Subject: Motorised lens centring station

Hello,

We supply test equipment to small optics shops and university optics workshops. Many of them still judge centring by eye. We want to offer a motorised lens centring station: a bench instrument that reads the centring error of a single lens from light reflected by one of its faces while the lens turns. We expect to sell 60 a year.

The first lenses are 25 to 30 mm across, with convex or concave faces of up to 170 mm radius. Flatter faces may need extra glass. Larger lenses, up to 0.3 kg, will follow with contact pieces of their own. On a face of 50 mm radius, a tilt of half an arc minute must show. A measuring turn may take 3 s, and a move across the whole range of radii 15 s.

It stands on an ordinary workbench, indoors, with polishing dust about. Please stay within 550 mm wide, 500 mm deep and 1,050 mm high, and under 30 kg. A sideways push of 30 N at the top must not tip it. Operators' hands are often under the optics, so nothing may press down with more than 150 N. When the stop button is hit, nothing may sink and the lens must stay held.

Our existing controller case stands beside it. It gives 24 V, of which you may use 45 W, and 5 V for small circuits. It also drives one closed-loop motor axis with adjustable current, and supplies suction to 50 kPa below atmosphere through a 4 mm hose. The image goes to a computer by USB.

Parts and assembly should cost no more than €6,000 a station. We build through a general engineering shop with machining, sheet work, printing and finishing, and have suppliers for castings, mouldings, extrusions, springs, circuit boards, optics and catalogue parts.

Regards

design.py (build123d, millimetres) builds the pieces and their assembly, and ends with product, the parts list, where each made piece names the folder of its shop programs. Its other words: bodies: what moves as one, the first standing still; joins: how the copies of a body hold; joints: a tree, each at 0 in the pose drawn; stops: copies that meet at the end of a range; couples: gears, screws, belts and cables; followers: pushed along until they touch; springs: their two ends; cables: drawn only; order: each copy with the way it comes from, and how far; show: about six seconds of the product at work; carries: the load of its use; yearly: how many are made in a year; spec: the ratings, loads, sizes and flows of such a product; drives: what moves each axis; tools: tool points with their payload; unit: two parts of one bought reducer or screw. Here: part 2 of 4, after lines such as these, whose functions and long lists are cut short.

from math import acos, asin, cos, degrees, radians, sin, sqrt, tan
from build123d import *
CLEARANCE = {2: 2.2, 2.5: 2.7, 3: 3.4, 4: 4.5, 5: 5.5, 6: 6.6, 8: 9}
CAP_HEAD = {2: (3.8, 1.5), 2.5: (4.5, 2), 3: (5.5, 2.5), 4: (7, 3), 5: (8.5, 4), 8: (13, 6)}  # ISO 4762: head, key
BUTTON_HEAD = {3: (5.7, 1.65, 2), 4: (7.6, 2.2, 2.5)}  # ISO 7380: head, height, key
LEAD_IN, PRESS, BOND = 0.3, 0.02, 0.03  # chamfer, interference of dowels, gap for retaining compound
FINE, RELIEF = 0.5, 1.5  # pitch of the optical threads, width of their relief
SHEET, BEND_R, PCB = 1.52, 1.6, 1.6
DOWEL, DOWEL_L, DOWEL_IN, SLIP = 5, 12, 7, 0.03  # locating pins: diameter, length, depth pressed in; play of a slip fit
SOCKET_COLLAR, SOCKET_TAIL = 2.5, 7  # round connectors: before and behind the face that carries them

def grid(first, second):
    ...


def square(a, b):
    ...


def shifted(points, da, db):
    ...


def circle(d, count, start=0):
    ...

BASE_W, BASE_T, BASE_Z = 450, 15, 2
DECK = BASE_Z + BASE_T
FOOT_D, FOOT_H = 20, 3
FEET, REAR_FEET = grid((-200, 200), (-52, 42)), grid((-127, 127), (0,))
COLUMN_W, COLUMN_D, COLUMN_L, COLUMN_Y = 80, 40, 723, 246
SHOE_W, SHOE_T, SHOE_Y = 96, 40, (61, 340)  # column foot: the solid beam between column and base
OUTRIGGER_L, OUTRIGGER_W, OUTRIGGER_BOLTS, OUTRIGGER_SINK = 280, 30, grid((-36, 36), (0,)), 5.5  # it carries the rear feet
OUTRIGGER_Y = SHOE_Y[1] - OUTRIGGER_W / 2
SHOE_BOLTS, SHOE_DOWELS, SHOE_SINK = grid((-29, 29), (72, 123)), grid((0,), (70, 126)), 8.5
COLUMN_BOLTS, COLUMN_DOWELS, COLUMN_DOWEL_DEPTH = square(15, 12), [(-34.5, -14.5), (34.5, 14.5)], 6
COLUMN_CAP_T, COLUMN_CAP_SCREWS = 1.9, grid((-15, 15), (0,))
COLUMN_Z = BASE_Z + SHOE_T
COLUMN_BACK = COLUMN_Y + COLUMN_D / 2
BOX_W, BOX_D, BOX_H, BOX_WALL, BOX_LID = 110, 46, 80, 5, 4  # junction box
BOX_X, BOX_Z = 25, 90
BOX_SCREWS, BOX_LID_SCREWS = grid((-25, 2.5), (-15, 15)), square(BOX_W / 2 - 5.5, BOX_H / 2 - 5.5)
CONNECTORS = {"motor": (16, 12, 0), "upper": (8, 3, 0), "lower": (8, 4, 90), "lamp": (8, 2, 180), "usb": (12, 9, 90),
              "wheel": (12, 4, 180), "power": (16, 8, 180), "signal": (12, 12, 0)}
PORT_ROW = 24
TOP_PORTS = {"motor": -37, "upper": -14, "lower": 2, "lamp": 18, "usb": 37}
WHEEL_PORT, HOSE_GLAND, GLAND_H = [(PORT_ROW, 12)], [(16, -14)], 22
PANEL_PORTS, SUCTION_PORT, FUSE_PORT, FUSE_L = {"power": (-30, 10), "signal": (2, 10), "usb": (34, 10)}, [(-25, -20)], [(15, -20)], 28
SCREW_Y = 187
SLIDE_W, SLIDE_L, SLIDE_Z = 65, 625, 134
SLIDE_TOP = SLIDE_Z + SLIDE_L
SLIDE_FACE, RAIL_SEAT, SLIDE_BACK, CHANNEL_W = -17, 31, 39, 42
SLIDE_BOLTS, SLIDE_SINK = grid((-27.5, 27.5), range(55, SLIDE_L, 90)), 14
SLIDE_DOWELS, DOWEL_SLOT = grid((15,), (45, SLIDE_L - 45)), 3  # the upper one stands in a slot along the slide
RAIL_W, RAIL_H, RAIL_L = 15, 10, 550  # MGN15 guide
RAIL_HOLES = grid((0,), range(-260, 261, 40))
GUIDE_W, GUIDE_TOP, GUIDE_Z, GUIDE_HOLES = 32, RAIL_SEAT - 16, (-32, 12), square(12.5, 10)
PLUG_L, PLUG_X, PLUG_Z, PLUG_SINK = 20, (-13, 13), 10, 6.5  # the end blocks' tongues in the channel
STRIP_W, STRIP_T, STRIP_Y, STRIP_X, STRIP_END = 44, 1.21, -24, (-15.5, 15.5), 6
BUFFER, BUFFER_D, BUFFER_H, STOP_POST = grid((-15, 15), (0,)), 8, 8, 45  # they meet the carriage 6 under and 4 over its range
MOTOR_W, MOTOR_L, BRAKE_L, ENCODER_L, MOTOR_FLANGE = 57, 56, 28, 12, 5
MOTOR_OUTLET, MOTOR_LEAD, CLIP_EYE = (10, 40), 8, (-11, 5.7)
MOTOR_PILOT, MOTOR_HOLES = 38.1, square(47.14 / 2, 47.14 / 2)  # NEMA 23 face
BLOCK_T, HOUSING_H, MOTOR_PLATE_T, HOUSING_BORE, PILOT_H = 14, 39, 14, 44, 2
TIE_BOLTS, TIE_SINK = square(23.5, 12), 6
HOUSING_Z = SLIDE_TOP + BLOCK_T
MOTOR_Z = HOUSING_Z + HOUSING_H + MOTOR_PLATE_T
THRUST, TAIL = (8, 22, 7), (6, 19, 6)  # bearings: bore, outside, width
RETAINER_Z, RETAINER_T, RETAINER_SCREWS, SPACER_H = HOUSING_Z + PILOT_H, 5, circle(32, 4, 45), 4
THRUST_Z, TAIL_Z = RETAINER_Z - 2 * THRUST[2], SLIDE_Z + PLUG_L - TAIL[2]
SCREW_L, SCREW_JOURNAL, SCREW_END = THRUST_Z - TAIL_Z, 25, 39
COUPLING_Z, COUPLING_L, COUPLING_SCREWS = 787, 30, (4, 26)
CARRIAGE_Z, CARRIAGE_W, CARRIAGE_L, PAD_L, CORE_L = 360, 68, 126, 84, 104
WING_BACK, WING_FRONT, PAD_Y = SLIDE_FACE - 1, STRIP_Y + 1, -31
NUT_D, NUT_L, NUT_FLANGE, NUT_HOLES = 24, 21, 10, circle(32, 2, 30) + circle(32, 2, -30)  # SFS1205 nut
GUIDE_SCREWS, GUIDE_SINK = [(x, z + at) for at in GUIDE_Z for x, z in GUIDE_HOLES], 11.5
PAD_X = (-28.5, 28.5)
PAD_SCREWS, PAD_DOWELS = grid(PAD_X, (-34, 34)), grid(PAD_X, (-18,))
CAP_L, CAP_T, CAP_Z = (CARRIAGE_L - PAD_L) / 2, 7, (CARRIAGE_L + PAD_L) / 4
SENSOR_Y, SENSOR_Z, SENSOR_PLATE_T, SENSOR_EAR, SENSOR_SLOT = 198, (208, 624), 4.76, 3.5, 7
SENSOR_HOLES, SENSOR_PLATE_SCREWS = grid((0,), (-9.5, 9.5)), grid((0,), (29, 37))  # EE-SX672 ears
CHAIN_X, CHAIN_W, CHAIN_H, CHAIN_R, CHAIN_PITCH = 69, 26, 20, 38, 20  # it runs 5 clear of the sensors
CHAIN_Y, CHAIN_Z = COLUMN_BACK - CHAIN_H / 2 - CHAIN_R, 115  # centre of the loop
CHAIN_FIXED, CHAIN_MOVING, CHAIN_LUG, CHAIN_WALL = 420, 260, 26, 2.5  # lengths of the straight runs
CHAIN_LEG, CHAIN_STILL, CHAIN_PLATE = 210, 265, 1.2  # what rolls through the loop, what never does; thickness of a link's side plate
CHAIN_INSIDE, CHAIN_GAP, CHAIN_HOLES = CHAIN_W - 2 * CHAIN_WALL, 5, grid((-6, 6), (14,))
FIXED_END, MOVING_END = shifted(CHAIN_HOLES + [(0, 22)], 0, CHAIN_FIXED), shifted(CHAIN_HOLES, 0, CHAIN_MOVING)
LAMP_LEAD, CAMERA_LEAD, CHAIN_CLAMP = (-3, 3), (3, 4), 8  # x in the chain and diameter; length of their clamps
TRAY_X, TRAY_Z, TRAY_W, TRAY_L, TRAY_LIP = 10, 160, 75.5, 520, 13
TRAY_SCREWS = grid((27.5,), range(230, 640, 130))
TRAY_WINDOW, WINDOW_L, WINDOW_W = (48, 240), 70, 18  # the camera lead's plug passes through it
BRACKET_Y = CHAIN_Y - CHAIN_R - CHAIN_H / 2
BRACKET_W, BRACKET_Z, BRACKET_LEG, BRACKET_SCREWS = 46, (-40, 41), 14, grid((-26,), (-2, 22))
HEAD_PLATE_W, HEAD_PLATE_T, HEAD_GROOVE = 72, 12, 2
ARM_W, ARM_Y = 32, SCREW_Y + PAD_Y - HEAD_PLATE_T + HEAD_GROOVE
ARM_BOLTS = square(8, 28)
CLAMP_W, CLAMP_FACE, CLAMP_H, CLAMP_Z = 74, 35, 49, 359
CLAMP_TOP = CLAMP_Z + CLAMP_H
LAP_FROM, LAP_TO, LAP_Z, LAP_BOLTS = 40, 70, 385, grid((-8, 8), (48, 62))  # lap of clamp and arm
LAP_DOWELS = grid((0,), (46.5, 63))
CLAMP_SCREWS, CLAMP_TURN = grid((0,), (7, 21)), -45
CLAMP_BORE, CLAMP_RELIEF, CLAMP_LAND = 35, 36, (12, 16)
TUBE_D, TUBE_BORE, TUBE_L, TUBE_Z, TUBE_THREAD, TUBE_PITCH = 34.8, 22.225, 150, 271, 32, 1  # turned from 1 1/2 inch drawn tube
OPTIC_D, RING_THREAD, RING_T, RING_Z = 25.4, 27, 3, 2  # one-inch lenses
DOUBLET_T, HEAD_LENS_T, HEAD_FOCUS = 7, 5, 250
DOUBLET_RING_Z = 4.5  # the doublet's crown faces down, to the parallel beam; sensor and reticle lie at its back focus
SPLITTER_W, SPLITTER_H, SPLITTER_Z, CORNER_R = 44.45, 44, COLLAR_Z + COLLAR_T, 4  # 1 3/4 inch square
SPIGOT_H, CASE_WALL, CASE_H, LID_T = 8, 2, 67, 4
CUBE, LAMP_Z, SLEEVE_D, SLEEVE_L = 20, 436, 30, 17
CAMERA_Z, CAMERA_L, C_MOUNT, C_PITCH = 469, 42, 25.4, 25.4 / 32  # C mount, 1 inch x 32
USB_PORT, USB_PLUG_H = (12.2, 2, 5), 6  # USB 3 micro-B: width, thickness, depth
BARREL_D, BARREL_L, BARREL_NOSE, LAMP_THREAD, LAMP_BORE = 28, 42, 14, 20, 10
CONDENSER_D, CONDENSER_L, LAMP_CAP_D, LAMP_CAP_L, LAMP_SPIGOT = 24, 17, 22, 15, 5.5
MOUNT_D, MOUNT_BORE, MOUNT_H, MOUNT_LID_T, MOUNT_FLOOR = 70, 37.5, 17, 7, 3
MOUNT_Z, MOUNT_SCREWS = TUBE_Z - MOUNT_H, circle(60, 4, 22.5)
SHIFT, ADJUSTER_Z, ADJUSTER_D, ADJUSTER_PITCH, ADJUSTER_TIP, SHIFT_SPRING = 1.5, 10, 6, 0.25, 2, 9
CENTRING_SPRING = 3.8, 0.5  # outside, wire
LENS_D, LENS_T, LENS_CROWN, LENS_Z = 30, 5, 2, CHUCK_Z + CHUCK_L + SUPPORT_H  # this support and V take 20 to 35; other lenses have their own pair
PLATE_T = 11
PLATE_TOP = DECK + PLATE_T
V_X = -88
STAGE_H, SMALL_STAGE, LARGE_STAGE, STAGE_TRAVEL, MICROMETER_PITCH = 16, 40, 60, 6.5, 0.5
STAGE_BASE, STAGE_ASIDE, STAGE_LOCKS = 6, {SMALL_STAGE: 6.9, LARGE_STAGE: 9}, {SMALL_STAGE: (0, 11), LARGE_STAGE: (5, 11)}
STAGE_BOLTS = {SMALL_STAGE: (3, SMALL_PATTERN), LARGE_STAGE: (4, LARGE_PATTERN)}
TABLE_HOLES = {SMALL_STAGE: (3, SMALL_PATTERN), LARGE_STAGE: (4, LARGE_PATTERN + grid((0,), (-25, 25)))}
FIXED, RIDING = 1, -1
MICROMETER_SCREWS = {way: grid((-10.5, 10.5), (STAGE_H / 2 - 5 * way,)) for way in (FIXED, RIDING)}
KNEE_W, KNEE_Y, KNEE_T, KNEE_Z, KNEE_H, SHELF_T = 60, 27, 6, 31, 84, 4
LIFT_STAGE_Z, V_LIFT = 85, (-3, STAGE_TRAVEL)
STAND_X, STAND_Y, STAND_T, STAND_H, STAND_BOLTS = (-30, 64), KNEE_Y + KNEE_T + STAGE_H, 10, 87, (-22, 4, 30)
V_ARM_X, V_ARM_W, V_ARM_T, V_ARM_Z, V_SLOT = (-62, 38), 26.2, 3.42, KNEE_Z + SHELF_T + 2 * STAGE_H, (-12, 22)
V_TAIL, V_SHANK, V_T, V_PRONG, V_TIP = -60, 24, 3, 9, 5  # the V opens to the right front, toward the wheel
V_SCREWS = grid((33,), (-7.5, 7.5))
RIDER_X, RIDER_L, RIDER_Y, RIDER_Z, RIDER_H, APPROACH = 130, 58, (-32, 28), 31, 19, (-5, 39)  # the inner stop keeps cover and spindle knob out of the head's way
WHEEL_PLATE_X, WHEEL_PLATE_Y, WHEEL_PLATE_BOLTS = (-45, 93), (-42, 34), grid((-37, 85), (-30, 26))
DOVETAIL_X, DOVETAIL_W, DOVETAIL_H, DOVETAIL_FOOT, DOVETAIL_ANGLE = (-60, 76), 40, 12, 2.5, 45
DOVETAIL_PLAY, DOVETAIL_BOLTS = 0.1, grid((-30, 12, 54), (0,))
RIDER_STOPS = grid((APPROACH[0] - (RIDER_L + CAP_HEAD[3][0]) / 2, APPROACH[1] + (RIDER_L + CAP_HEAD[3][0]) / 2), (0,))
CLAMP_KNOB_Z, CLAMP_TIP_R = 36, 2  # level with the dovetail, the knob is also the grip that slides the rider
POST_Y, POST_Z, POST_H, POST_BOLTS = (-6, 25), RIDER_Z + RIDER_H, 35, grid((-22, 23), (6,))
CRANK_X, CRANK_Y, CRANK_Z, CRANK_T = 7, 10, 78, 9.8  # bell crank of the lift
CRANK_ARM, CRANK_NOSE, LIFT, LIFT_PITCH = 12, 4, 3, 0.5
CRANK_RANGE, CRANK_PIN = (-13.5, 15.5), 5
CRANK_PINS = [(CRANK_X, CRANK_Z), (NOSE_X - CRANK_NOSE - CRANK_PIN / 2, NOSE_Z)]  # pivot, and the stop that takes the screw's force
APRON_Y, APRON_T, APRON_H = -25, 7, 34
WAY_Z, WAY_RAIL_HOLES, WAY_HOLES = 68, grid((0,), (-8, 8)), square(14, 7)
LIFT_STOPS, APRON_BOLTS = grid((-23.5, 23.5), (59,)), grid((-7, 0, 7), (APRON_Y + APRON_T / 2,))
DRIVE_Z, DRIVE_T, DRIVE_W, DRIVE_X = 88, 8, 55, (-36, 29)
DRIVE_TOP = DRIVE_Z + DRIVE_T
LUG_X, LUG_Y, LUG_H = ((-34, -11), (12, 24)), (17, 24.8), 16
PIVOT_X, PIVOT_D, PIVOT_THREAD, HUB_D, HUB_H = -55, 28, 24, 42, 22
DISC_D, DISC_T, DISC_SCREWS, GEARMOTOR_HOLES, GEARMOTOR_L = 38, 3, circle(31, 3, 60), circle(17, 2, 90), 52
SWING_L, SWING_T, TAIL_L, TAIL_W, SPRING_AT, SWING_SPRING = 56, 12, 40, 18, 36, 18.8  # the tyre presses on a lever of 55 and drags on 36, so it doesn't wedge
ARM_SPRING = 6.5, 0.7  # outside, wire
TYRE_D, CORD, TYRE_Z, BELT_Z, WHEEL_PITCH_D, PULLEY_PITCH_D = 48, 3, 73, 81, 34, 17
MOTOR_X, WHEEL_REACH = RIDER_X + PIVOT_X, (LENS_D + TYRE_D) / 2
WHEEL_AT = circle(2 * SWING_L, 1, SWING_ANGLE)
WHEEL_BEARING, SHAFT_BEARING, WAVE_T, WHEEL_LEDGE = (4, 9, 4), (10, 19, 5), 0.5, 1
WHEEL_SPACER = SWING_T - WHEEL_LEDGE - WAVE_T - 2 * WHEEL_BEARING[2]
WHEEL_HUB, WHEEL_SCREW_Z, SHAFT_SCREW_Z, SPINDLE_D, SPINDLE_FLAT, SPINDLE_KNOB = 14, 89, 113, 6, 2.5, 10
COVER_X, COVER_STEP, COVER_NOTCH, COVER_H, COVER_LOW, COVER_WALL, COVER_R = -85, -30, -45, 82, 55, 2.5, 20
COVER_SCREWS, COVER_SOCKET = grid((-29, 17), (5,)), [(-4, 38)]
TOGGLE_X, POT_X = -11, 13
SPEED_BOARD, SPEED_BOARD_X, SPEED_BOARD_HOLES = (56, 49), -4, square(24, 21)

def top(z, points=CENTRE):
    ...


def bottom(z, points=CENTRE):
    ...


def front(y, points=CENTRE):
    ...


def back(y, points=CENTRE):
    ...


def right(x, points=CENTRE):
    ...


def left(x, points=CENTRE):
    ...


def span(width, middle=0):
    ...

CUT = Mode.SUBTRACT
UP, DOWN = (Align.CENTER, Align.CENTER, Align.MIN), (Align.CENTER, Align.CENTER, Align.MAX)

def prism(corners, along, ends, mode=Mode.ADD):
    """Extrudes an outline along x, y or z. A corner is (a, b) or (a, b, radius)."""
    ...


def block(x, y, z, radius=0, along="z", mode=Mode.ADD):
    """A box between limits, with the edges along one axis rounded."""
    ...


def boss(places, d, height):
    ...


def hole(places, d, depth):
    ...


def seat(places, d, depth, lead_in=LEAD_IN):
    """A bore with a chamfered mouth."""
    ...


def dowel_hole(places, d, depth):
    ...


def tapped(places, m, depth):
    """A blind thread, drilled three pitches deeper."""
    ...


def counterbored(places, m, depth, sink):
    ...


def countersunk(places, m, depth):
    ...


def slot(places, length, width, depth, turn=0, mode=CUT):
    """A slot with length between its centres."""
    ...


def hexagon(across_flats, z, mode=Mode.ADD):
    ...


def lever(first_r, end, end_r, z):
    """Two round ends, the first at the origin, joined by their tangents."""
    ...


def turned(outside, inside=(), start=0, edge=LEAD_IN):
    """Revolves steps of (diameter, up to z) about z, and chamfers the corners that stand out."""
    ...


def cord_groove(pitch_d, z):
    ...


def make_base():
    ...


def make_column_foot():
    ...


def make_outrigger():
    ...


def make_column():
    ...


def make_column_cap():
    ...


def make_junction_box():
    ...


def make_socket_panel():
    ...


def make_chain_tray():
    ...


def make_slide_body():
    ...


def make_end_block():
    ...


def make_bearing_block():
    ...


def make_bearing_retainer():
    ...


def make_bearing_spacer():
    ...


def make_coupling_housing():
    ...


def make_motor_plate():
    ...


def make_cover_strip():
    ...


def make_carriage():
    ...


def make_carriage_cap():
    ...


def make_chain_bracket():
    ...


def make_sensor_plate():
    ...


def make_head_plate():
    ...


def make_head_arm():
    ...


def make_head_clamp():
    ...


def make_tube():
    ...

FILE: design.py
def make_v_arm():
    with BuildPart() as part:
        block(V_ARM_X, span(V_ARM_W), (0, V_ARM_T), 3)
        slot(top(V_ARM_T, [(sum(V_SLOT) / 2, 0)]), V_SLOT[1] - V_SLOT[0], CLEARANCE[4], V_ARM_T)
        hole(top(V_ARM_T, V_SCREWS), 3, V_ARM_T)
    return part.part


def make_v_plate():
    """Built about the lens's axis; each flank is set by one micrometer."""
    r, w = LENS_D / 2, V_SHANK / 2
    with BuildPart() as part:
        prism([(-r, -w, 2), (-r, r, 2), (V_TIP, r, 1), (V_TIP, r + V_PRONG, 4), (-20, r + V_PRONG, 8), (-42, w, 8), (V_TAIL, w, 2), (V_TAIL, -w, 2)], "z", (0, V_T))
        hole(top(V_T, shifted(V_SCREWS, V_X, 0)), CLEARANCE[3], V_T)
    return part.part


# ---- Wheel unit ----
def make_wheel_unit_plate():
    with BuildPart() as part:
        block(WHEEL_PLATE_X, WHEEL_PLATE_Y, (0, PLATE_T), 3)
        chamfer(part.faces().sort_by(Axis.Z)[-1].edges(), 0.8)
        counterbored(top(PLATE_T, WHEEL_PLATE_BOLTS), 5, PLATE_T, 6)
        hole(top(PLATE_T, DOVETAIL_BOLTS), 4, PLATE_T)
    return part.part


def flank(depth):
    """Half the dovetail's width, so far under its top."""
    return DOVETAIL_W / 2 - depth / tan(radians(DOVETAIL_ANGLE))


def make_dovetail_rail():
    w = DOVETAIL_W / 2
    half = [(w, 0), (w, DOVETAIL_FOOT), (flank(DOVETAIL_H - DOVETAIL_FOOT), DOVETAIL_FOOT), (flank(1), DOVETAIL_H - 1), (flank(1), DOVETAIL_H)]
    with BuildPart() as part:
        prism(half + [(-y, z) for y, z in half[::-1]], "x", DOVETAIL_X)
        counterbored(top(DOVETAIL_H, DOVETAIL_BOLTS), 4, DOVETAIL_H, 4.5)
        tapped(top(DOVETAIL_H, RIDER_STOPS), 3, 7)
    return part.part


def make_rider():
    roof = PLATE_TOP + DOVETAIL_H - RIDER_Z
    half = [(flank(roof) + DOVETAIL_PLAY, 0), (flank(0) + DOVETAIL_PLAY, roof)]
    with BuildPart() as part:
        block(span(RIDER_L), RIDER_Y, (0, RIDER_H), 2)
        prism(half + [(-y, z) for y, z in half[::-1]], "x", span(RIDER_L), CUT)
        counterbored(bottom(roof, POST_BOLTS), 4, RIDER_H, 4.5)
        hole(front(RIDER_Y[0], [(0, CLAMP_KNOB_Z - RIDER_Z)]), 5, 20)
    return part.part


def make_lift_post():
    with BuildPart() as part:
        block(span(RIDER_L), POST_Y, (0, POST_H), 1)
        block((CRANK_X - 22, CRANK_X + 12), span(CRANK_T + 0.2, CRANK_Y), (10, POST_H), 3.5, mode=CUT)
        seat(back(POST_Y[1], shifted(CRANK_PINS, 0, -POST_Z)), CRANK_PIN - PRESS, POST_Y[1] - POST_Y[0])
        hole(right(RIDER_L / 2, [(CRANK_Y, CRANK_Z - CRANK_ARM - POST_Z)]), 6, 14)  # M6 x 0.5 lift screw
        tapped(bottom(0, POST_BOLTS), 4, 7.6)
        tapped(front(POST_Y[0], shifted(WAY_RAIL_HOLES, 0, WAY_Z - POST_Z)), 3, 6)
        slot(front(POST_Y[0], shifted(LIFT_STOPS, 0, -POST_Z)), 2 * LIFT - 1, 5, 5, 90)
    return part.part


def make_lift_crank():
    noses = [(0, -CRANK_ARM), (-CRANK_ARM, DRIVE_Z - CRANK_NOSE - CRANK_Z)]
    with BuildPart() as part:
        with BuildSketch() as outline:
            for nose in noses:
                SlotCenterPoint((nose[0] / 2, nose[1] / 2), nose, 5.5)
            Circle(5)
            with Locations(*noses):
                Circle(CRANK_NOSE)
            fillet(outline.edges().filter_by(GeomType.LINE).vertices(), 2)
        extrude(amount=CRANK_T / 2, both=True)
        seat(top(CRANK_T / 2), 5.03, CRANK_T)
    return part.part


def make_lift_apron():
    with BuildPart() as part:
        block(span(RIDER_L), (0, APRON_T), (-APRON_H, 0))
        counterbored(front(0, shifted(WAY_HOLES, 0, WAY_Z - DRIVE_Z)), 3, APRON_T, 3)
        hole(front(0, shifted(LIFT_STOPS, 0, -DRIVE_Z)), 4, APRON_T)
        hole(front(0, shifted(LIFT_STOPS, 0, -DRIVE_Z)), 7.5, 3)
        tapped(top(0, shifted(APRON_BOLTS, 0, -APRON_Y)), 3, 9)
    return part.part


def make_drive_plate():
    (x0, x1), w, nose = DRIVE_X, DRIVE_W / 2, 18
    half = [(x1, w, 3), (x0, w, 1), (x0, nose, 7), (PIVOT_X - nose, nose, nose - 1)]
    with BuildPart() as part:
        prism(half + [(x, -y, r) for x, y, r in half[::-1]], "z", (-DRIVE_T, 0))
        for x in LUG_X:
            for side in (-1, 1):
                block(x, sorted(side * y for y in LUG_Y), (0, LUG_H), 1)
        hole(top(0, [(PIVOT_X, 0)]), PIVOT_THREAD, DRIVE_T)
        hole(top(0, APRON_BOLTS), CLEARANCE[3], DRIVE_T)
        tapped(top(LUG_H, shifted(SPEED_BOARD_HOLES, SPEED_BOARD_X, 0)), 2.5, 5.5)
        hole(front(-LUG_Y[1], COVER_SCREWS) + back(LUG_Y[1], COVER_SCREWS), 3, 9)
        hole(back(LUG_Y[1], [(PIVOT_X + SPRING_AT, SWING_T / 2)]), 8, 9)
    return part.part


def make_pivot_hub():
    with BuildPart() as part:
        turned([(PIVOT_THREAD, -2), (PIVOT_THREAD - 1.5, 0), (PIVOT_D - 0.05, SWING_T + 0.1), (HUB_D, HUB_H + 1.5)],
               [(SHAFT_BEARING[1] + BOND, SHAFT_BEARING[2] - DRIVE_T), (16, HUB_H), (DISC_D + 0.05, HUB_H + 1.5)], -DRIVE_T)
        tapped(top(HUB_H, DISC_SCREWS), 3, 6)
        hole(right(HUB_D / 2, [(0, SHAFT_SCREW_Z - DRIVE_TOP)]), 4.5, HUB_D / 2)  # key way to the shaft's set screw
    return part.part


def make_motor_disc():
    with BuildPart() as part:
        turned([(DISC_D, DISC_T)], [(7.1, DISC_T)])
        hole(top(DISC_T, DISC_SCREWS), CLEARANCE[3], DISC_T)
        countersunk(bottom(0, GEARMOTOR_HOLES), 3, DISC_T)
    return part.part


def make_drive_pulley():
    height = DRIVE_TOP + HUB_H - 1 - BELT_Z
    with BuildPart() as part:
        turned([(PULLEY_PITCH_D, 3), (12, DRIVE_Z - BELT_Z), (SHAFT_BEARING[0] - BOND, height)], start=-3)
        cord_groove(PULLEY_PITCH_D, 0)
        dowel_hole(top(height), 4.02, 9)
        hole(right(SHAFT_BEARING[0] / 2, [(0, SHAFT_SCREW_Z - BELT_Z)]), 3, 4.5)
    return part.part


def make_wheel_arm():
    with BuildPart() as part:
        lever(20, WHEEL_AT[0], 14, (0, SWING_T))
        slot(top(SWING_T, [(TAIL_L / 2, 0)]), TAIL_L, TAIL_W, SWING_T, mode=Mode.ADD)
        fillet(part.edges().filter_by(Axis.Z).filter_by_position(Axis.X, 17, 19), 7)
        seat(top(SWING_T), PIVOT_D, SWING_T)
        hole(top(SWING_T, WHEEL_AT), 7.5, SWING_T)
        seat(top(SWING_T, WHEEL_AT), WHEEL_BEARING[1] + BOND, SWING_T - WHEEL_LEDGE)
        hole(back(TAIL_W / 2, [(SPRING_AT, SWING_T / 2)]), 8.5, TAIL_W / 2)
    return part.part


def make_wheel_spacer():
    with BuildPart() as part:
        turned([(WHEEL_BEARING[1] - 0.1, WHEEL_SPACER)], [(7, WHEEL_SPACER)], edge=0.2)
    return part.part


def make_wheel_spindle():
    with BuildPart() as part:
        turned([(SPINDLE_D - 0.02, -1), (5.4, WHEEL_LEDGE), (WHEEL_BEARING[0] - BOND, SWING_T), (2.3, SWING_T + RELIEF), (3, SWING_T + 6)], start=-16, edge=0.2)
        block((SPINDLE_FLAT, SPINDLE_D), span(SPINDLE_D), span(6, WHEEL_SCREW_Z - DRIVE_TOP), mode=CUT)
    return part.part


def make_drive_wheel():
    belt, height = BELT_Z - TYRE_Z, DRIVE_TOP - 2 - TYRE_Z
    with BuildPart() as part:
        turned([(TYRE_D - CORD, 2.5), (WHEEL_PITCH_D, belt + 3), (WHEEL_HUB, height)], [(SPINDLE_D, height)], -2.5)
        cord_groove(TYRE_D - CORD, 0)
        cord_groove(WHEEL_PITCH_D, belt)
        hole(right(WHEEL_HUB / 2, [(0, WHEEL_SCREW_Z - TYRE_Z)]), 3, WHEEL_HUB / 2)
    return part.part


def make_spindle_knob():
    with BuildPart() as part:
        turned([(5.4, 2), (8, 8), (SPINDLE_KNOB, 15)])
        tapped(bottom(0), 3, 7)
    return part.part


def make_drive_cover():
    def shell(inset, mode):
        x0, x1, w, step = COVER_X + inset, DRIVE_X[1] - inset, DRIVE_W / 2 - inset, COVER_STEP - inset
        low, high = COVER_LOW - inset, COVER_H - inset
        with BuildPart(mode=Mode.PRIVATE) as body:
            prism([(x0, 0), (x1, 0), (x1, low), (step, low, 4 + inset), (step, high), (x0, high)], "y", (-w, w))
            prism([(x0, -w, COVER_R - inset), (x1, -w, 3 - inset), (x1, w, 3 - inset), (x0, w, COVER_R - inset)], "z", (0, high), Mode.INTERSECT)
            if not inset:
                fillet(body.faces().sort_by(Axis.Z)[-1].edges(), 1.5)
        add(body.part, mode=mode)

    with BuildPart() as part:
        shell(0, Mode.ADD)
        shell(COVER_WALL, CUT)
        block((COVER_X, COVER_NOTCH), span(DRIVE_W), (0, SWING_T + 0.7), mode=CUT)  # the wheel arm swings here
        hole(front(-DRIVE_W / 2, COVER_SCREWS) + back(DRIVE_W / 2, COVER_SCREWS), CLEARANCE[3], COVER_WALL)
        hole(back(DRIVE_W / 2, COVER_SOCKET), CONNECTORS["wheel"][0] + 0.3, COVER_WALL)
        hole(back(DRIVE_W / 2, [(PIVOT_X + SPRING_AT, SWING_T / 2)]), 8.6, COVER_WALL)  # way to the pressure screw
        hole(top(COVER_LOW, [(TOGGLE_X, 0)]), 6.3, COVER_WALL)
        hole(top(COVER_LOW, [(POT_X, 0)]), 7.3, COVER_WALL)
    return part.part


def make_speed_board():
    with BuildPart() as part:
        block(span(SPEED_BOARD[0]), span(SPEED_BOARD[1]), (0, PCB))
        hole(top(PCB, SPEED_BOARD_HOLES), CLEARANCE[2.5], PCB)
    return part.part


def make_spring(outer, wire, length):
    with BuildPart() as part:
        turned([(outer, length)], [(outer - 2 * wire, length)], edge=0)
    return part.part


def make_arm_spring():
    return make_spring(*ARM_SPRING, SWING_SPRING)


def make_centring_spring():
    return make_spring(*CENTRING_SPRING, SHIFT_SPRING)


# ---- Standard parts ----
def make_cap_screw(m, length):
    with BuildPart() as part:
        turned([(m, 0), (CAP_HEAD[m][0], m)], start=-length, edge=0)
        chamfer(part.edges().filter_by(GeomType.CIRCLE).sort_by(Axis.Z)[::3], 0.08 * m)
        hexagon(CAP_HEAD[m][1], (0.45 * m, m), CUT)
    return part.part


def make_button_screw(m, length):
    d, height, key = BUTTON_HEAD[m]
    with BuildPart() as part:
        with BuildSketch(Plane.XZ):
            with BuildLine():
                rim = Polyline((0.2 * d, height), (0, height), (0, -length), (m / 2, -length), (m / 2, 0), (d / 2, 0), (d / 2, 0.15 * height))
                RadiusArc(rim @ 1, rim @ 0, -0.65 * d)
            make_face()
        revolve(axis=Axis.Z)
        hexagon(key, (0.4 * height, height), CUT)
    return part.part


def make_flat_screw(m, length):
    with BuildPart() as part:
        boss(bottom(0), m, length)
        Cone(m / 2, 1.12 * m, 0.62 * m, align=DOWN)
        hexagon(BUTTON_HEAD[m][2], (-0.44 * m, 0), CUT)
    return part.part


def make_set_screw(m, length):
    with BuildPart() as part:
        boss(bottom(0), m, length)
        chamfer(part.edges().sort_by(Axis.Z)[0], min(0.12 * m, 0.6))
        hexagon(m / 2, (-min(0.52 * m, length / 2), 0), CUT)
    return part.part


def make_nut(m, across_flats, height):
    with BuildPart() as part:
        hexagon(across_flats, (0, height))
        hole(top(height), m, height)
    return part.part


def make_round(outside, inside=(), start=0, edge=LEAD_IN):
    with BuildPart() as part:
        turned(outside, inside, start, edge)
    return part.part


def make_dowel():
    return make_round([(DOWEL, DOWEL_L)])


def make_ball(d):
    with BuildPart() as part:
        Sphere(d / 2)
    return part.part


def make_stop_post():
    with BuildPart() as part:
        hexagon(5.5, (0, STOP_POST))
        boss(bottom(0), 3, 6)
        hole(top(STOP_POST), 3, 8)
    return part.part


def make_plunger():
    """A ball plunger; the origin is the tip of its ball."""
    with BuildPart() as part:
        turned([(3, MOUNT_LID_T)], start=0.2)
        with Locations((0, 0, 0.75)):
            Sphere(0.75)
        hexagon(1.5, (MOUNT_LID_T - 1.5, MOUNT_LID_T), CUT)
    return part.part


def make_inner_ring(bore, outside, width):
    return make_round([(bore + 0.32 * (outside - bore), width)], [(bore, width)], edge=0)


def make_outer_ring(bore, outside, width):
    return make_round([(outside, width)], [(bore + 0.32 * (outside - bore) + 0.1, width)], edge=0.2)


def make_o_ring(bore, cord):
    with BuildPart() as part:
        Torus((bore + cord) / 2, cord / 2)
    return part.part


def make_lens(d, edge, crown=0, aperture=0):
    with BuildPart() as part:
        boss(top(0), d, edge)
        if crown:
            with BuildSketch(Plane.XZ):
                with BuildLine():
                    legs = Polyline((0, edge + crown), (0, edge), (aperture / 2, edge))
                    TangentArc(legs @ 0, legs @ 1, tangent=(1, 0))
                make_face()
            revolve(axis=Axis.Z)
    return part.part


def flutes(d, z, count):
    """Grip flutes round a knob."""
    hole(top(z[1], circle(d + 0.4, count, 5)), 1, z[1] - z[0])


def make_knob_screw(m, length, knob_d, knob_h, tip_r):
    """A ball-ended screw with its knob; the origin is the ball's centre."""
    with BuildPart() as part:
        turned([(m, length), (knob_d, length + knob_h)], edge=0)
        chamfer(part.edges().filter_by(GeomType.CIRCLE).group_by(SortBy.RADIUS)[-1], 1.5)
        flutes(knob_d, (length, length + knob_h), 18)
        Sphere(tip_r)
    return part.part


def make_lift_screw():
    with BuildPart() as part:
        turned([(6, 39), (12, 53)], edge=0.5)
        flutes(12, (39, 53), 18)
    return part.part


def make_thumb_screw(m, length, collar, head_d, height):
    with BuildPart() as part:
        turned([(m, 0), (2 * m, collar), (head_d, height)], start=-length)
        flutes(head_d, (collar, height), 18)
    return part.part


# ---- Bought units ----
def motor_section(z):
    """The NEMA 23 body, with its corners hollowed for the screws."""
    block(span(MOTOR_W - 0.6), span(MOTOR_W - 0.6), z)
    for x, y in square(MOTOR_W / 2, MOTOR_W / 2):
        block(span(20, x), span(20, y), z, 5, mode=CUT)


def make_focus_motor():
    with BuildPart() as part:
        motor_section((MOTOR_FLANGE, MOTOR_L))
        chamfer(part.faces().sort_by(Axis.Z)[-1].edges(), 0.5)
        block(span(MOTOR_W), span(MOTOR_W), (0, MOTOR_FLANGE), 4)
        boss(bottom(0), MOTOR_PILOT, 1.6)
        boss(back(MOTOR_W / 2 - 1, [MOTOR_OUTLET]), MOTOR_LEAD + 4, 5)  # lead outlet
        hole(top(MOTOR_FLANGE, MOTOR_HOLES), 5, MOTOR_FLANGE)
        hole(top(MOTOR_L), 8.1, MOTOR_L + 2)
        hole(top(MOTOR_L - 10), 30.4, MOTOR_L - 20)
    return part.part


def make_focus_rotor():
    return make_round([(8, 11), (30, MOTOR_L - 11), (8, MOTOR_L + 8), (34, MOTOR_L + 12), (8, MOTOR_L + BRAKE_L + 5)], start=-21)


def make_focus_brake():
    with BuildPart() as part:
        motor_section((0, BRAKE_L))
        chamfer(part.faces().sort_by(Axis.Z)[-1].edges(), 0.5)
        hole(bottom(0), 8.1, BRAKE_L)
        hole(bottom(7.8), 35, 4.4)
    return part.part


def make_focus_encoder():
    with BuildPart() as part:
        motor_section((0, ENCODER_L))
        chamfer(part.faces().sort_by(Axis.Z)[-1].edges(), 1.5)
        hole(bottom(0), 8.1, 6)
    return part.part


def make_coupling():
    with BuildPart() as part:
        turned([(25, 9), (21, 11), (25, 14), (21, 16), (25, 19), (21, 21), (25, COUPLING_L)], [(6.35, COUPLING_L / 2), (8, COUPLING_L)])
        hole(back(12.5, grid((8,), COUPLING_SCREWS)), 5.5, 7)
    return part.part


def make_ball_screw():
    return make_round([(TAIL[0] - BOND, TAIL[2]), (9.5, TAIL[2] + 3), (12, SCREW_L), (THRUST[0], SCREW_L + SCREW_JOURNAL), (6.35, SCREW_L + SCREW_END)], start=-1)


def make_ball_nut():
    with BuildPart() as part:
        turned([(NUT_D, 0), (40, NUT_FLANGE)], [(12.1, NUT_FLANGE)], -NUT_L)
        block(span(42), span(30), (-NUT_L, NUT_FLANGE), mode=Mode.INTERSECT)
        hole(top(NUT_FLANGE, NUT_HOLES), CLEARANCE[4], NUT_FLANGE)
    return part.part


def rail_section(play, z, mode):
    w = RAIL_W / 2 + play
    half = [(w, 0), (w, -5.5), (w - 1.2, -7), (w, -8.5), (w, -RAIL_H - play)]
    prism(half + [(-x, y) for x, y in half[::-1]], "z", z, mode)


def make_guide_rail():
    with BuildPart() as part:
        rail_section(0, span(RAIL_L), Mode.ADD)
        counterbored(front(-RAIL_H, RAIL_HOLES), 3, RAIL_H, 4.5)
    return part.part


def make_guide_block():
    with BuildPart() as part:
        block(span(GUIDE_W), (-16, -4), span(27))
        block(span(31), (-15.5, -4), span(42))  # end caps and wipers
        rail_section(0.04, span(42), CUT)
        hole(front(-16, GUIDE_HOLES), 3, 4.5)
    return part.part


def make_limit_sensor():
    with BuildPart() as part:
        block((0, 13.7), (-19, 9), span(6.4))
        block(span(5, SENSOR_SLOT), (-19, -10), span(6.4), mode=CUT)
        block((0, SENSOR_EAR), span(7), span(26), 3, "x")
        hole(right(SENSOR_EAR, SENSOR_HOLES), 3.2, SENSOR_EAR)
    return part.part


def chain_links(side, z, inset):
    """A straight length of chain, at the back or the front of the loop."""
    middle, w, h = side * CHAIN_R, CHAIN_W - 2 * inset, CHAIN_H - 2 * inset
    block(span(w), span(h, middle), z)
    block(span(w - 2 * CHAIN_PLATE), span(h - 2 * CHAIN_PLATE, middle), z, mode=CUT)
    with Locations(*[(0, middle, level) for level in range(CHAIN_PITCH, z[1] - CHAIN_GAP, CHAIN_PITCH) if level > z[0]]):
        Box(CHAIN_INSIDE - 2, CHAIN_H, CHAIN_GAP, mode=CUT)  # between the links' crossbars


def chain_run(side, start, end, holes):
    """The links next to one end of the chain, with their lug and cable clamp."""
    middle, outer = side * CHAIN_R, side * (CHAIN_R + CHAIN_H / 2)
    chain_links(side, (start, end), 0)
    block(span(CHAIN_W), sorted((outer, outer - side * CHAIN_WALL)), (end, end + CHAIN_LUG))
    block(span(14), sorted((outer, middle - side * 4)), (end + 1, end + CHAIN_CLAMP))
    for x, d in (LAMP_LEAD, CAMERA_LEAD):
        hole(top(end + CHAIN_CLAMP, [(x, middle)]), d, CHAIN_CLAMP)
    hole((back if side > 0 else front)(outer, holes), CLEARANCE[3], CHAIN_WALL)


def make_chain_loop():
    inset = CHAIN_WALL - CHAIN_PLATE
    with BuildPart() as part:
        with BuildSketch():
            with Locations((0, -CHAIN_R)):
                Rectangle(CHAIN_W - 2 * inset, CHAIN_H - 2 * inset)
                Rectangle(CHAIN_INSIDE, CHAIN_H - 2 * CHAIN_WALL, mode=CUT)
        revolve(axis=Axis.X, revolution_arc=180)
        with Locations(*[Rot(turn, 0, 0) * Pos(0, -CHAIN_R, 0) for turn in range(15, 180, 30)]):
            Box(CHAIN_INSIDE - 2, CHAIN_H + 2, CHAIN_GAP, mode=CUT)
        for side in (-1, 1):
            chain_links(side, (0, CHAIN_LEG), inset)
    return part.part


def make_chain_fixed_run():
    with BuildPart() as part:
        chain_run(1, CHAIN_FIXED - CHAIN_STILL, CHAIN_FIXED, FIXED_END)
    return part.part


def make_chain_moving_run():
    with BuildPart() as part:
        chain_run(-1, CHAIN_MOVING - CHAIN_LEG, CHAIN_MOVING, MOVING_END)
    return part.part


def make_cable_clip():
    with BuildPart() as part:
        block((CLIP_EYE[0], 5), span(10), (0, 1.5))
        boss(front(5, [CLIP_EYE]), MOTOR_LEAD + 3, 10)
        hole(back(5, [CLIP_EYE]), MOTOR_LEAD + 0.2, 10)
        hole(top(1.5), CLEARANCE[4], 1.5)
    return part.part


def make_window_grommet():
    rim = top(SHEET + 1)
    with BuildPart() as part:
        slot(rim, WINDOW_L, WINDOW_W, SHEET + 1, 90, Mode.ADD)
        slot(rim, WINDOW_L, WINDOW_W + 3, 1, 90, Mode.ADD)
        slot(rim, WINDOW_L, WINDOW_W - 2, SHEET + 1, 90)
    return part.part


def make_gland():
    with BuildPart() as part:
        turned([(12, 5.5), (16.7, GLAND_H)], start=-8, edge=0)
        chamfer(part.edges().sort_by(Axis.Z)[-1], 2.3)
        hexagon(15, (0, 3.5))
        hole(top(GLAND_H), 6.5, GLAND_H + 8)
    return part.part


def socket_face(m, pins, key):
    hole(top(8), m - 3, 5)
    hole(top(3, circle(m - 5, pins)), 0.8, 2)
    with Locations(Rot(0, 0, key) * Pos(0, m / 2 - 1.6, 3)):
        Box(1, 1.2, 5, align=UP)


def make_socket(name):
    """A keyed round panel socket."""
    m = CONNECTORS[name][0]
    with BuildPart() as part:
        turned([(m, 0), (m - 1, 8)], start=-SOCKET_TAIL)
        hexagon(m + 2, (0, SOCKET_COLLAR))
        socket_face(*CONNECTORS[name])
    return part.part


def make_camera_socket():
    """It goes through the lid from inside, and a nut holds it."""
    m = CONNECTORS["usb"][0]
    with BuildPart() as part:
        turned([(m, SOCKET_COLLAR), (m - 1, 8)], start=-LID_T)
        hexagon(m + 2, (-LID_T - SOCKET_COLLAR, -LID_T))
        socket_face(*CONNECTORS["usb"])
    return part.part


def plug_length(name):
    return CONNECTORS[name][0] + 6


def make_plug(name):
    m = CONNECTORS[name][0]
    with BuildPart() as part:
        turned([(m + 3, m - 1), (m + 0.5, m + 3), (m - 2, plug_length(name))])
        flutes(m + 3, (0, m - 1), 14)
        hole(bottom(0), m - 1.05, 5.5)
    return part.part


def make_micro_plug():
    width, thickness, depth = USB_PORT
    with BuildPart() as part:
        block(span(width + 3), span(8), (0, USB_PLUG_H), 1)
        block(span(width + 0.04), span(thickness + 0.04), (0.5 - depth, 0))
    return part.part


def make_fuse_holder():
    with BuildPart() as part:
        turned([(10.5, -SOCKET_TAIL), (12, 0), (14.5, 3), (11, 8)], start=-FUSE_L)
        block(span(12), span(1.2), (6.5, 8), mode=CUT)
    return part.part


def make_angle_plug():
    with BuildPart() as part:
        boss(top(0), 14, 16)
        fillet(part.edges().sort_by(Axis.Z)[-1], 5)
        boss(back(0, [(0, 10)]), 8, 18)
        hole(bottom(0), 10.92, 5.5)
    return part.part


def make_hose_barb(m, length):
    with BuildPart() as part:
        turned([(m, 0), (3.2, 9)], start=-length)
        hexagon(m + 2, (0, 3))
        hole(top(9), 2, 9 + length)
    return part.part


def make_suction_inlet():
    with BuildPart() as part:
        turned([(3.2, -7), (12, 0), (3.2, 9)], start=-13)
        hexagon(14, (0, 3))
        hole(top(9), 2, 22)
    return part.part

def make_camera():
    with BuildPart() as part:
        boss(top(0), 28, 12)
        block(span(29), span(29), (12, CAMERA_L), 2)
        hole(bottom(0), C_MOUNT, 6)
        hole(bottom(0), 20, 17.526)  # up to the sensor
        block(span(USB_PORT[0]), span(USB_PORT[1]), (CAMERA_L - USB_PORT[2], CAMERA_L), mode=CUT)
    return part.part


def make_splitter_cube():
    with BuildPart() as part:
        Box(CUBE, CUBE, CUBE)
    return part.part


def stage_way(size, play, mode):
    """The rib of a stage, with a V race in each flank."""
    w = 0.3 * size + play
    half = [(w, 6), (w, 7.5), (w - 0.8, 8.5), (w, 9.5), (w, 10.5 + play)]
    prism(half + [(-y, z) for y, z in half[::-1]], "x", span(size), mode)


def make_stage_base(size, way):
    m, bolts = STAGE_BOLTS[size]
    with BuildPart() as part:
        block(span(size), span(size), (0, STAGE_BASE))
        stage_way(size, 0, Mode.ADD)
        block(sorted((way * (3 - size / 2), way * size / 2)), span(6), (4.5, STAGE_H), mode=CUT)  # spring groove
        counterbored(top(STAGE_BASE, bolts), m, STAGE_BASE, m)
        if way == FIXED:
            hole(right(size / 2, MICROMETER_SCREWS[way]), 2, 6)
        block(span(24, STAGE_LOCKS[size][0]), (size / 2, size / 2 + 1), (1, STAGE_H - 1))  # lock plate
        slot(back(size / 2 + 1, [STAGE_LOCKS[size]]), 2 * STAGE_TRAVEL - 0.4, CLEARANCE[3], 1)
    return part.part


def make_stage_table(size, way):
    m, holes = TABLE_HOLES[size]
    with BuildPart() as part:
        block(span(size), span(size - 0.1), (6.5, STAGE_H))
        stage_way(size, 0.04, CUT)
        block(sorted((way * (size / 2 - 5), way * size / 2)), span(5.4), (5, STAGE_H - 1))  # lug for the spring
        if way == RIDING:
            hole(right(size / 2, MICROMETER_SCREWS[way]), 2, 6)
        hole(top(STAGE_H, holes), m, 7)
        hole(top(STAGE_H), 4, 6)
        hole(back(size / 2, [STAGE_LOCKS[size]]), 3, 5)
    return part.part


def make_stage_spring():
    return make_spring(5.4, 0.55, SMALL_STAGE - 8)


def make_micrometer_sleeve():
    """With its bracket; z runs out from the stage's end, and y up from the micrometer's axis."""
    with BuildPart() as part:
        block(span(26), (0.5 - STAGE_H / 2, -3.2), (0, 3))
        block(span(16), (0.5 - STAGE_H / 2, -3.2), (0, STAGE_TRAVEL))
        block(span(16), span(STAGE_H - 1), (STAGE_TRAVEL, 17))
        boss(top(17), 10, 18)
        hole(top(3, shifted(MICROMETER_SCREWS[FIXED], 0, -STAGE_H / 2)), CLEARANCE[2], 3)
        hole(top(35), 5, 35)
    return part.part


def make_micrometer_thimble():
    with BuildPart() as part:
        turned([(12, 28), (13, 53)], start=17 + STAGE_TRAVEL)
        hole(top(42), 10.2, 20)
        flutes(13, (43, 53), 20)
        boss(top(0), 5, 42)
    return part.part


def lift_way(play, z, mode):
    w = 10 + play
    half = [(w, 0), (w, -3), (w - 1, -4), (w, -5), (w, -6.5 - play)]
    prism(half + [(-x, y) for x, y in half[::-1]], "z", z, mode)


def make_lift_rail():
    with BuildPart() as part:
        lift_way(0, span(32), Mode.ADD)
        counterbored(front(-6.5, WAY_RAIL_HOLES), 3, 6.5, 3.5)
    return part.part


def make_lift_block():
    with BuildPart() as part:
        block(span(40), (-12, -2), span(26))
        lift_way(0.04, span(26), CUT)
        hole(front(-12, WAY_HOLES), 3, 5)
        hole(front(-12, WAY_RAIL_HOLES), 6, 6)
    return part.part


def make_gearmotor():
    with BuildPart() as part:
        turned([(7, 0), (25, 21), (24.4, GEARMOTOR_L - 2), (8, GEARMOTOR_L)], start=-2.5)
        for y in (-9, 9):
            block(span(0.6), span(2.5, y), (GEARMOTOR_L - 2, GEARMOTOR_L))  # solder tags
        hole(bottom(-2.5), 4.1, 10)
        hole(bottom(0, GEARMOTOR_HOLES), 3, 6)
    return part.part


def make_gearmotor_shaft():
    with BuildPart() as part:
        turned([(4, 7.4)], start=-12)
        block((1.5, 3), span(4), (-12, -4), mode=CUT)
    return part.part


def make_belt():
    a, b = PULLEY_PITCH_D / 2, WHEEL_PITCH_D / 2
    (x, y), = circle(2, 1, degrees(acos((a - b) / SWING_L)))
    with BuildPart() as part:
        with BuildLine() as path:
            one = Line((a * x, -a * y), (SWING_L + b * x, -b * y))
            wrap = ThreePointArc(one @ 1, (SWING_L + b, 0), (SWING_L + b * x, b * y))
            two = Line(wrap @ 1, (a * x, a * y))
            ThreePointArc(two @ 1, (-a, 0), one @ 0)
        with BuildSketch(Plane(one @ 0, z_dir=one % 0)):
            Circle(CORD / 2)
        sweep(path=path.wire())
    return part.part


def make_toggle_switch():
    with BuildPart() as part:
        block(span(8), span(13), (-13, -COVER_WALL))
        block(span(0.8), span(10), (-17, -13))
        turned([(6, 4), (2.6, 11)], start=-COVER_WALL)
    return part.part


def make_potentiometer():
    with BuildPart() as part:
        turned([(16, -COVER_WALL), (7, 4), (6, 13)], start=-11)
        block((1.5, 4), span(6), (6, 13), mode=CUT)
        block(span(0.8), span(10), (-15, -11))
    return part.part


def make_speed_knob():
    with BuildPart() as part:
        turned([(15, 3), (13, 13)], edge=0.6)
        flutes(13, (3, 13), 14)
        hole(bottom(0), 5.95, 10.5)
        block((1.5, 4), span(6), (4, 10.5))
        hole(bottom(0), 8, 2)
    return part.part


def make_toggle_cap():
    with BuildPart() as part:
        boss(top(0), 4.5, 8)
        fillet(part.edges().sort_by(Axis.Z)[-1], 1.5)
        hole(bottom(0), 2.4, 6)
    return part.part


# ---- Frames of the units ----
COLUMN = Pos(0, COLUMN_Y, COLUMN_Z)
OUTRIGGER = Pos(0, OUTRIGGER_Y, BASE_Z)
BOX = Pos(BOX_X, COLUMN_BACK, BOX_Z)
ON_BOX = {name: BOX * Pos(x, PORT_ROW, BOX_H / 2) for name, x in TOP_PORTS.items()} | {"wheel": BOX * left(-BOX_W / 2, WHEEL_PORT)[0]}
ON_PANEL = {name: BOX * back(BOX_D + BOX_LID, [place])[0] for name, place in PANEL_PORTS.items()}
PLUGGED, SUNK = Pos(0, 0, SOCKET_COLLAR), Pos(0, 0, -DOWEL_IN)  # a plug on its socket, a dowel in its hole
AXIS = Pos(0, SCREW_Y, 0)
SLIDE = Pos(0, SCREW_Y, SLIDE_Z)
CARRIAGE = Pos(0, SCREW_Y, CARRIAGE_Z)
SENSORS = [Pos(SLIDE_W / 2, SENSOR_Y, z) for z in SENSOR_Z]
CHAIN = Pos(CHAIN_X, CHAIN_Y, CHAIN_Z)
LAMP = Pos(SPLITTER_W / 2, 0, LAMP_Z) * Rot(0, 90, 0)
LAMP_CAP = LAMP * Pos(0, 0, BARREL_L + CONDENSER_L)
LAMP_BOARD = LAMP_CAP * bottom(-LAMP_SPIGOT)[0]
ON_LAMP = LAMP_CAP * Pos(0, 0, LAMP_CAP_L)
MOUNT = Pos(0, 0, MOUNT_Z)
ADJUSTERS = Pos(0, 0, MOUNT_Z + ADJUSTER_Z)
V_UNIT = Pos(V_X, 0, 0)
Z_STAGE = Plane((V_X, STAND_Y, LIFT_STAGE_Z), x_dir=(0, 0, 1), z_dir=(0, -1, 0)).location
Y_STAGE = Pos(V_X, 0, KNEE_Z + SHELF_T) * Rot(0, 0, -90)
X_STAGE = Pos(V_X, 0, KNEE_Z + SHELF_T + STAGE_H) * Rot(0, 0, 180)
STAGES = [(Z_STAGE, LARGE_STAGE, RIDING), (Y_STAGE, SMALL_STAGE, RIDING), (X_STAGE, SMALL_STAGE, FIXED)]
STAGE_TURN = {FIXED: Rot(0, 0, 0), RIDING: Rot(0, 0, 180)}
MICROMETERS = [at * Pos(size / 2, 0, STAGE_H / 2) * Plane.YZ.location * STAGE_TURN[way] for at, size, way in STAGES]
STAGE_SPRINGS = [at * STAGE_TURN[way] * right(3 - size / 2, [(0, 7.5)])[0] for at, size, way in STAGES]
RIDER = Pos(RIDER_X, 0, 0)
DRIVE = Pos(RIDER_X, 0, DRIVE_TOP)
BOARD = DRIVE * Pos(SPEED_BOARD_X, 0, LUG_H)
ON_COVER = DRIVE * back(DRIVE_W / 2, COVER_SOCKET)[0]
PIVOT = Pos(MOTOR_X, 0, 0)
WHEEL = PIVOT * Pos(*WHEEL_AT[0])
GEARMOTOR_Z = DRIVE_TOP + HUB_H + DISC_T
CLAMP_TIP_Y = -flank(PLATE_TOP + DOVETAIL_H - CLAMP_KNOB_Z) - CLAMP_TIP_R / sin(radians(DOVETAIL_ANGLE))
CHAIN_LUG_Y, CHAIN_NUT_Y = CHAIN_R + CHAIN_H / 2 - CHAIN_WALL, CHAIN_R + CHAIN_H / 2 + SHEET


def each(frame, places, piece):
    return [frame * place * piece for place in places]


HERE = Location()

if __name__ == "__main__":
    assembly = Compound(children=[
        Pos(0, 0, BASE_Z) * make_base(),  # Base-1
        *each(HERE, top(FOOT_H, FEET + shifted(REAR_FEET, 0, OUTRIGGER_Y)), make_round([(FOOT_D, 0)], start=-FOOT_H)),  # Rubber foot
        *each(HERE, top(DECK - 10, SHOE_DOWELS), make_round([(6, 20)])),  # Foot dowel
        Pos(0, 0, BASE_Z) * make_column_foot(),  # Column foot-1
        *each(HERE, top(COLUMN_Z - SHOE_SINK, SHOE_BOLTS), make_cap_screw(8, 30)),  # Foot bolt
        OUTRIGGER * make_outrigger(),  # Outrigger-1
        *each(OUTRIGGER, bottom(OUTRIGGER_SINK, OUTRIGGER_BOLTS), make_cap_screw(5, 20)),  # Outrigger bolt
        *each(COLUMN, top(0, COLUMN_DOWELS), SUNK * make_dowel()),  # Column dowel
        COLUMN * make_column(),  # Column-1
        *each(COLUMN, bottom(SHOE_SINK - SHOE_T, COLUMN_BOLTS), make_cap_screw(8, 50)),  # Column bolt
        COLUMN * Pos(0, 0, COLUMN_L) * make_column_cap(),  # Column cap-1
        *each(COLUMN, top(COLUMN_L + COLUMN_CAP_T, COLUMN_CAP_SCREWS), make_button_screw(4, 10)),  # Column cap screw
        BOX * make_junction_box(),  # Junction box-1
        *each(BOX, back(BOX_WALL, BOX_SCREWS), make_cap_screw(4, 12)),  # Box screw
        *each(BOX, left(-BOX_W / 2, HOSE_GLAND), make_gland()),  # Gland
        ON_BOX["motor"] * make_socket("motor"),  # Motor socket-1
        ON_BOX["motor"] * PLUGGED * make_plug("motor"),  # Motor plug-1
        ON_BOX["upper"] * make_socket("upper"),  # Upper limit socket-1
        ON_BOX["upper"] * PLUGGED * make_plug("upper"),  # Upper limit plug-1
        ON_BOX["lower"] * make_socket("lower"),  # Lower limit socket-1
        ON_BOX["lower"] * PLUGGED * make_plug("lower"),  # Lower limit plug-1
        *each(HERE, (ON_LAMP, ON_BOX["lamp"]), make_socket("lamp")),  # Small socket
        *each(HERE, (ON_LAMP, ON_BOX["lamp"]), PLUGGED * make_plug("lamp")),  # Small plug
        *each(HERE, (ON_BOX["usb"], ON_PANEL["usb"]), make_socket("usb")),  # USB socket
        ON_BOX["usb"] * PLUGGED * make_plug("usb"),  # USB plug-1
        *each(HERE, (ON_COVER, ON_BOX["wheel"]), make_socket("wheel")),  # Supply socket
        *each(HERE, (ON_COVER, ON_BOX["wheel"]), PLUGGED * make_plug("wheel")),  # Supply plug
        BOX * Pos(0, BOX_D, 0) * make_socket_panel(),  # Socket panel-1
        *each(BOX, back(BOX_D + BOX_LID, BOX_LID_SCREWS), make_button_screw(3, 10)),  # Panel screw
        ON_PANEL["power"] * make_socket("power"),  # Panel socket-1
        ON_PANEL["signal"] * make_socket("signal"),  # Signal socket-1
        *each(BOX, back(BOX_D + BOX_LID, FUSE_PORT), make_fuse_holder()),  # Fuse holder
        *each(BOX, back(BOX_D + BOX_LID, SUCTION_PORT), make_suction_inlet()),  # Suction inlet
        Pos(TRAY_X, COLUMN_BACK, TRAY_Z) * make_chain_tray(),  # Chain tray-1
        *each(HERE, back(COLUMN_BACK, [TRAY_WINDOW]), make_window_grommet()),  # Window grommet
        *each(HERE, back(COLUMN_BACK + SHEET, TRAY_SCREWS), make_cable_clip()),  # Cable clip
        *each(HERE, back(COLUMN_BACK + SHEET + 1.5, TRAY_SCREWS), make_button_screw(4, 10)),  # Tray screw

        *each(SLIDE, front(SLIDE_BACK, SLIDE_DOWELS), SUNK * make_dowel()),  # Slide dowel
        SLIDE * make_slide_body(),  # Slide body-1
        *each(SLIDE, front(SLIDE_FACE + SLIDE_SINK, SLIDE_BOLTS), make_cap_screw(4, 50)),  # Slide bolt
        SLIDE * Pos(0, RAIL_SEAT, SLIDE_L / 2) * make_guide_rail(),  # Guide rail-1
        *each(SLIDE * Pos(0, RAIL_SEAT, SLIDE_L / 2), front(4.5 - RAIL_H, RAIL_HOLES), make_cap_screw(3, 12)),  # Rail screw
        *each(CARRIAGE, [Pos(0, RAIL_SEAT, z) for z in GUIDE_Z], make_guide_block()),  # Guide block
        CARRIAGE * make_carriage(),  # Carriage-1
        *each(CARRIAGE, front(WING_FRONT + GUIDE_SINK, GUIDE_SCREWS), make_cap_screw(3, 30)),  # Guide screw
        AXIS * Pos(0, 0, TAIL_Z) * make_ball_screw(),  # Ball screw-1
        CARRIAGE * Pos(0, 0, CORE_L / 2) * make_ball_nut(),  # Ball nut-1
        *each(CARRIAGE, top(CORE_L / 2 + NUT_FLANGE, NUT_HOLES), make_cap_screw(4, 20)),  # Flange screw
        SLIDE * make_end_block(),  # End block-1
        AXIS * Pos(0, 0, TAIL_Z) * make_inner_ring(*TAIL),  # Tail bearing inner-1
        AXIS * Pos(0, 0, TAIL_Z) * make_outer_ring(*TAIL),  # Tail bearing outer-1
        AXIS * Pos(0, 0, SLIDE_TOP) * make_bearing_block(),  # Bearing block-1
        *each(SLIDE, back(SLIDE_BACK - PLUG_SINK, grid(PLUG_X, (PLUG_Z, SLIDE_L - PLUG_Z))), make_cap_screw(4, 12)),  # Block screw
        *each(SLIDE, top(PLUG_L, BUFFER), make_stop_post()),  # Stop post
        *each(SLIDE, top(PLUG_L + STOP_POST, BUFFER) + bottom(SLIDE_L - PLUG_L, BUFFER), make_round([(3, 0), (BUFFER_D, BUFFER_H)], start=-6)),  # Buffer
        *each(AXIS, top(THRUST_Z) + top(THRUST_Z + THRUST[2]), make_inner_ring(*THRUST)),  # Thrust bearing inner
        *each(AXIS, top(THRUST_Z) + top(THRUST_Z + THRUST[2]), make_outer_ring(*THRUST)),  # Thrust bearing outer
        AXIS * Pos(0, 0, RETAINER_Z) * make_bearing_retainer(),  # Bearing retainer-1
        *each(AXIS, top(RETAINER_Z + RETAINER_T, RETAINER_SCREWS), make_cap_screw(3, 10)),  # Retainer screw
        AXIS * Pos(0, 0, RETAINER_Z) * make_bearing_spacer(),  # Bearing spacer-1
        AXIS * Pos(0, 0, RETAINER_Z + SPACER_H) * make_nut(8, 14, 6.5),  # Locknut-1
        AXIS * Pos(0, 0, COUPLING_Z) * make_coupling(),  # Coupling-1
        AXIS * Pos(0, 0, HOUSING_Z) * make_coupling_housing(),  # Coupling housing-1
        AXIS * Pos(0, 0, HOUSING_Z + HOUSING_H) * make_motor_plate(),  # Motor plate-1
        *each(AXIS, top(MOTOR_Z - TIE_SINK, TIE_BOLTS), make_cap_screw(4, 55)),  # Tie bolt
        AXIS * Pos(0, 0, MOTOR_Z) * make_focus_motor(),  # Focus motor-1
        AXIS * Pos(0, 0, MOTOR_Z) * make_focus_rotor(),  # Focus rotor-1
        AXIS * Pos(0, 0, MOTOR_Z + MOTOR_L) * make_focus_brake(),  # Focus brake-1
        AXIS * Pos(0, 0, MOTOR_Z + MOTOR_L + BRAKE_L) * make_focus_encoder(),  # Focus encoder-1
        *each(AXIS, top(MOTOR_Z + MOTOR_FLANGE, MOTOR_HOLES), make_cap_screw(4, 12)),  # Motor screw
        SLIDE * Pos(0, STRIP_Y, SLIDE_L / 2) * make_cover_strip(),  # Cover strip-1
        *each(SLIDE, front(STRIP_Y - STRIP_T, grid(STRIP_X, (STRIP_END, SLIDE_L - STRIP_END))), make_button_screw(3, 6)),  # Strip screw
        *each(CARRIAGE, [Rot(0, turn, 0) * Pos(0, WING_FRONT, CAP_Z) for turn in (0, 180)], make_carriage_cap()),  # Carriage cap
        *each(CARRIAGE, front(WING_FRONT - CAP_T, grid(PAD_X, (-CAP_Z, CAP_Z))), make_flat_screw(3, 12)),  # Cap screw
        *each(HERE, SENSORS, make_sensor_plate()),  # Sensor plate
        *each(HERE, [at * on for at in SENSORS for on in right(SENSOR_PLATE_T, SENSOR_PLATE_SCREWS)], make_button_screw(3, 10)),  # Sensor plate screw
        *each(Pos(SENSOR_PLATE_T, 0, 0), SENSORS, make_limit_sensor()),  # Limit sensor
        *each(HERE, [at * on for at in SENSORS for on in right(SENSOR_PLATE_T + SENSOR_EAR, SENSOR_HOLES)], make_button_screw(3, 8)),  # Sensor screw
        Pos(CARRIAGE_W / 2, BRACKET_Y, CARRIAGE_Z) * make_chain_bracket(),  # Chain bracket-1
        *each(CARRIAGE, right(CARRIAGE_W / 2 + SHEET, BRACKET_SCREWS), make_button_screw(3, 6)),  # Bracket screw
        CHAIN * make_chain_fixed_run(),  # Chain fixed run-1
        CHAIN * make_chain_loop(),  # Chain loop-1
        CHAIN * make_chain_moving_run(),  # Chain moving run-1
        *each(CHAIN, front(CHAIN_LUG_Y, FIXED_END) + back(-CHAIN_LUG_Y, MOVING_END), make_button_screw(3, 10)),  # Chain screw
        *each(CHAIN, back(CHAIN_NUT_Y, FIXED_END) + front(-CHAIN_NUT_Y, MOVING_END), make_nut(3, 5.5, 4)),  # Chain nut

        *each(CARRIAGE, front(PAD_Y + 8, PAD_DOWELS), make_dowel()),  # Head dowel
        CARRIAGE * Pos(0, PAD_Y, 0) * make_head_plate(),  # Head plate-1
        *each(CARRIAGE, front(PAD_Y - HEAD_PLATE_T + 4, PAD_SCREWS), make_cap_screw(4, 16)),  # Head plate screw
        Pos(0, ARM_Y, CARRIAGE_Z) * make_head_arm(),  # Head arm-1
        *each(CARRIAGE, back(PAD_Y - 5.5, ARM_BOLTS), make_cap_screw(5, 16)),  # Arm bolt
        *each(HERE, top(LAP_Z, LAP_DOWELS), SUNK * make_dowel()),  # Lap dowel
        Pos(0, 0, CLAMP_Z) * make_head_clamp(),  # Head clamp-1
        *each(HERE, top(CLAMP_TOP - 5.5, LAP_BOLTS), make_cap_screw(5, 30)),  # Lap bolt
        *each(Pos(0, 0, CLAMP_Z) * Rot(0, 0, CLAMP_TURN), front((SLIP - CLAMP_BORE) / 2 - 12, CLAMP_SCREWS), make_set_screw(6, 12)),  # Tube set screw
        Pos(0, 0, TUBE_Z) * make_tube(),  # Tube-1
        Pos(0, 0, TUBE_Z + DOUBLET_RING_Z + RING_T + DOUBLET_T) * Rot(180, 0, 0) * make_lens(OPTIC_D, DOUBLET_T, 0.6, 21),  # Collimator doublet-1
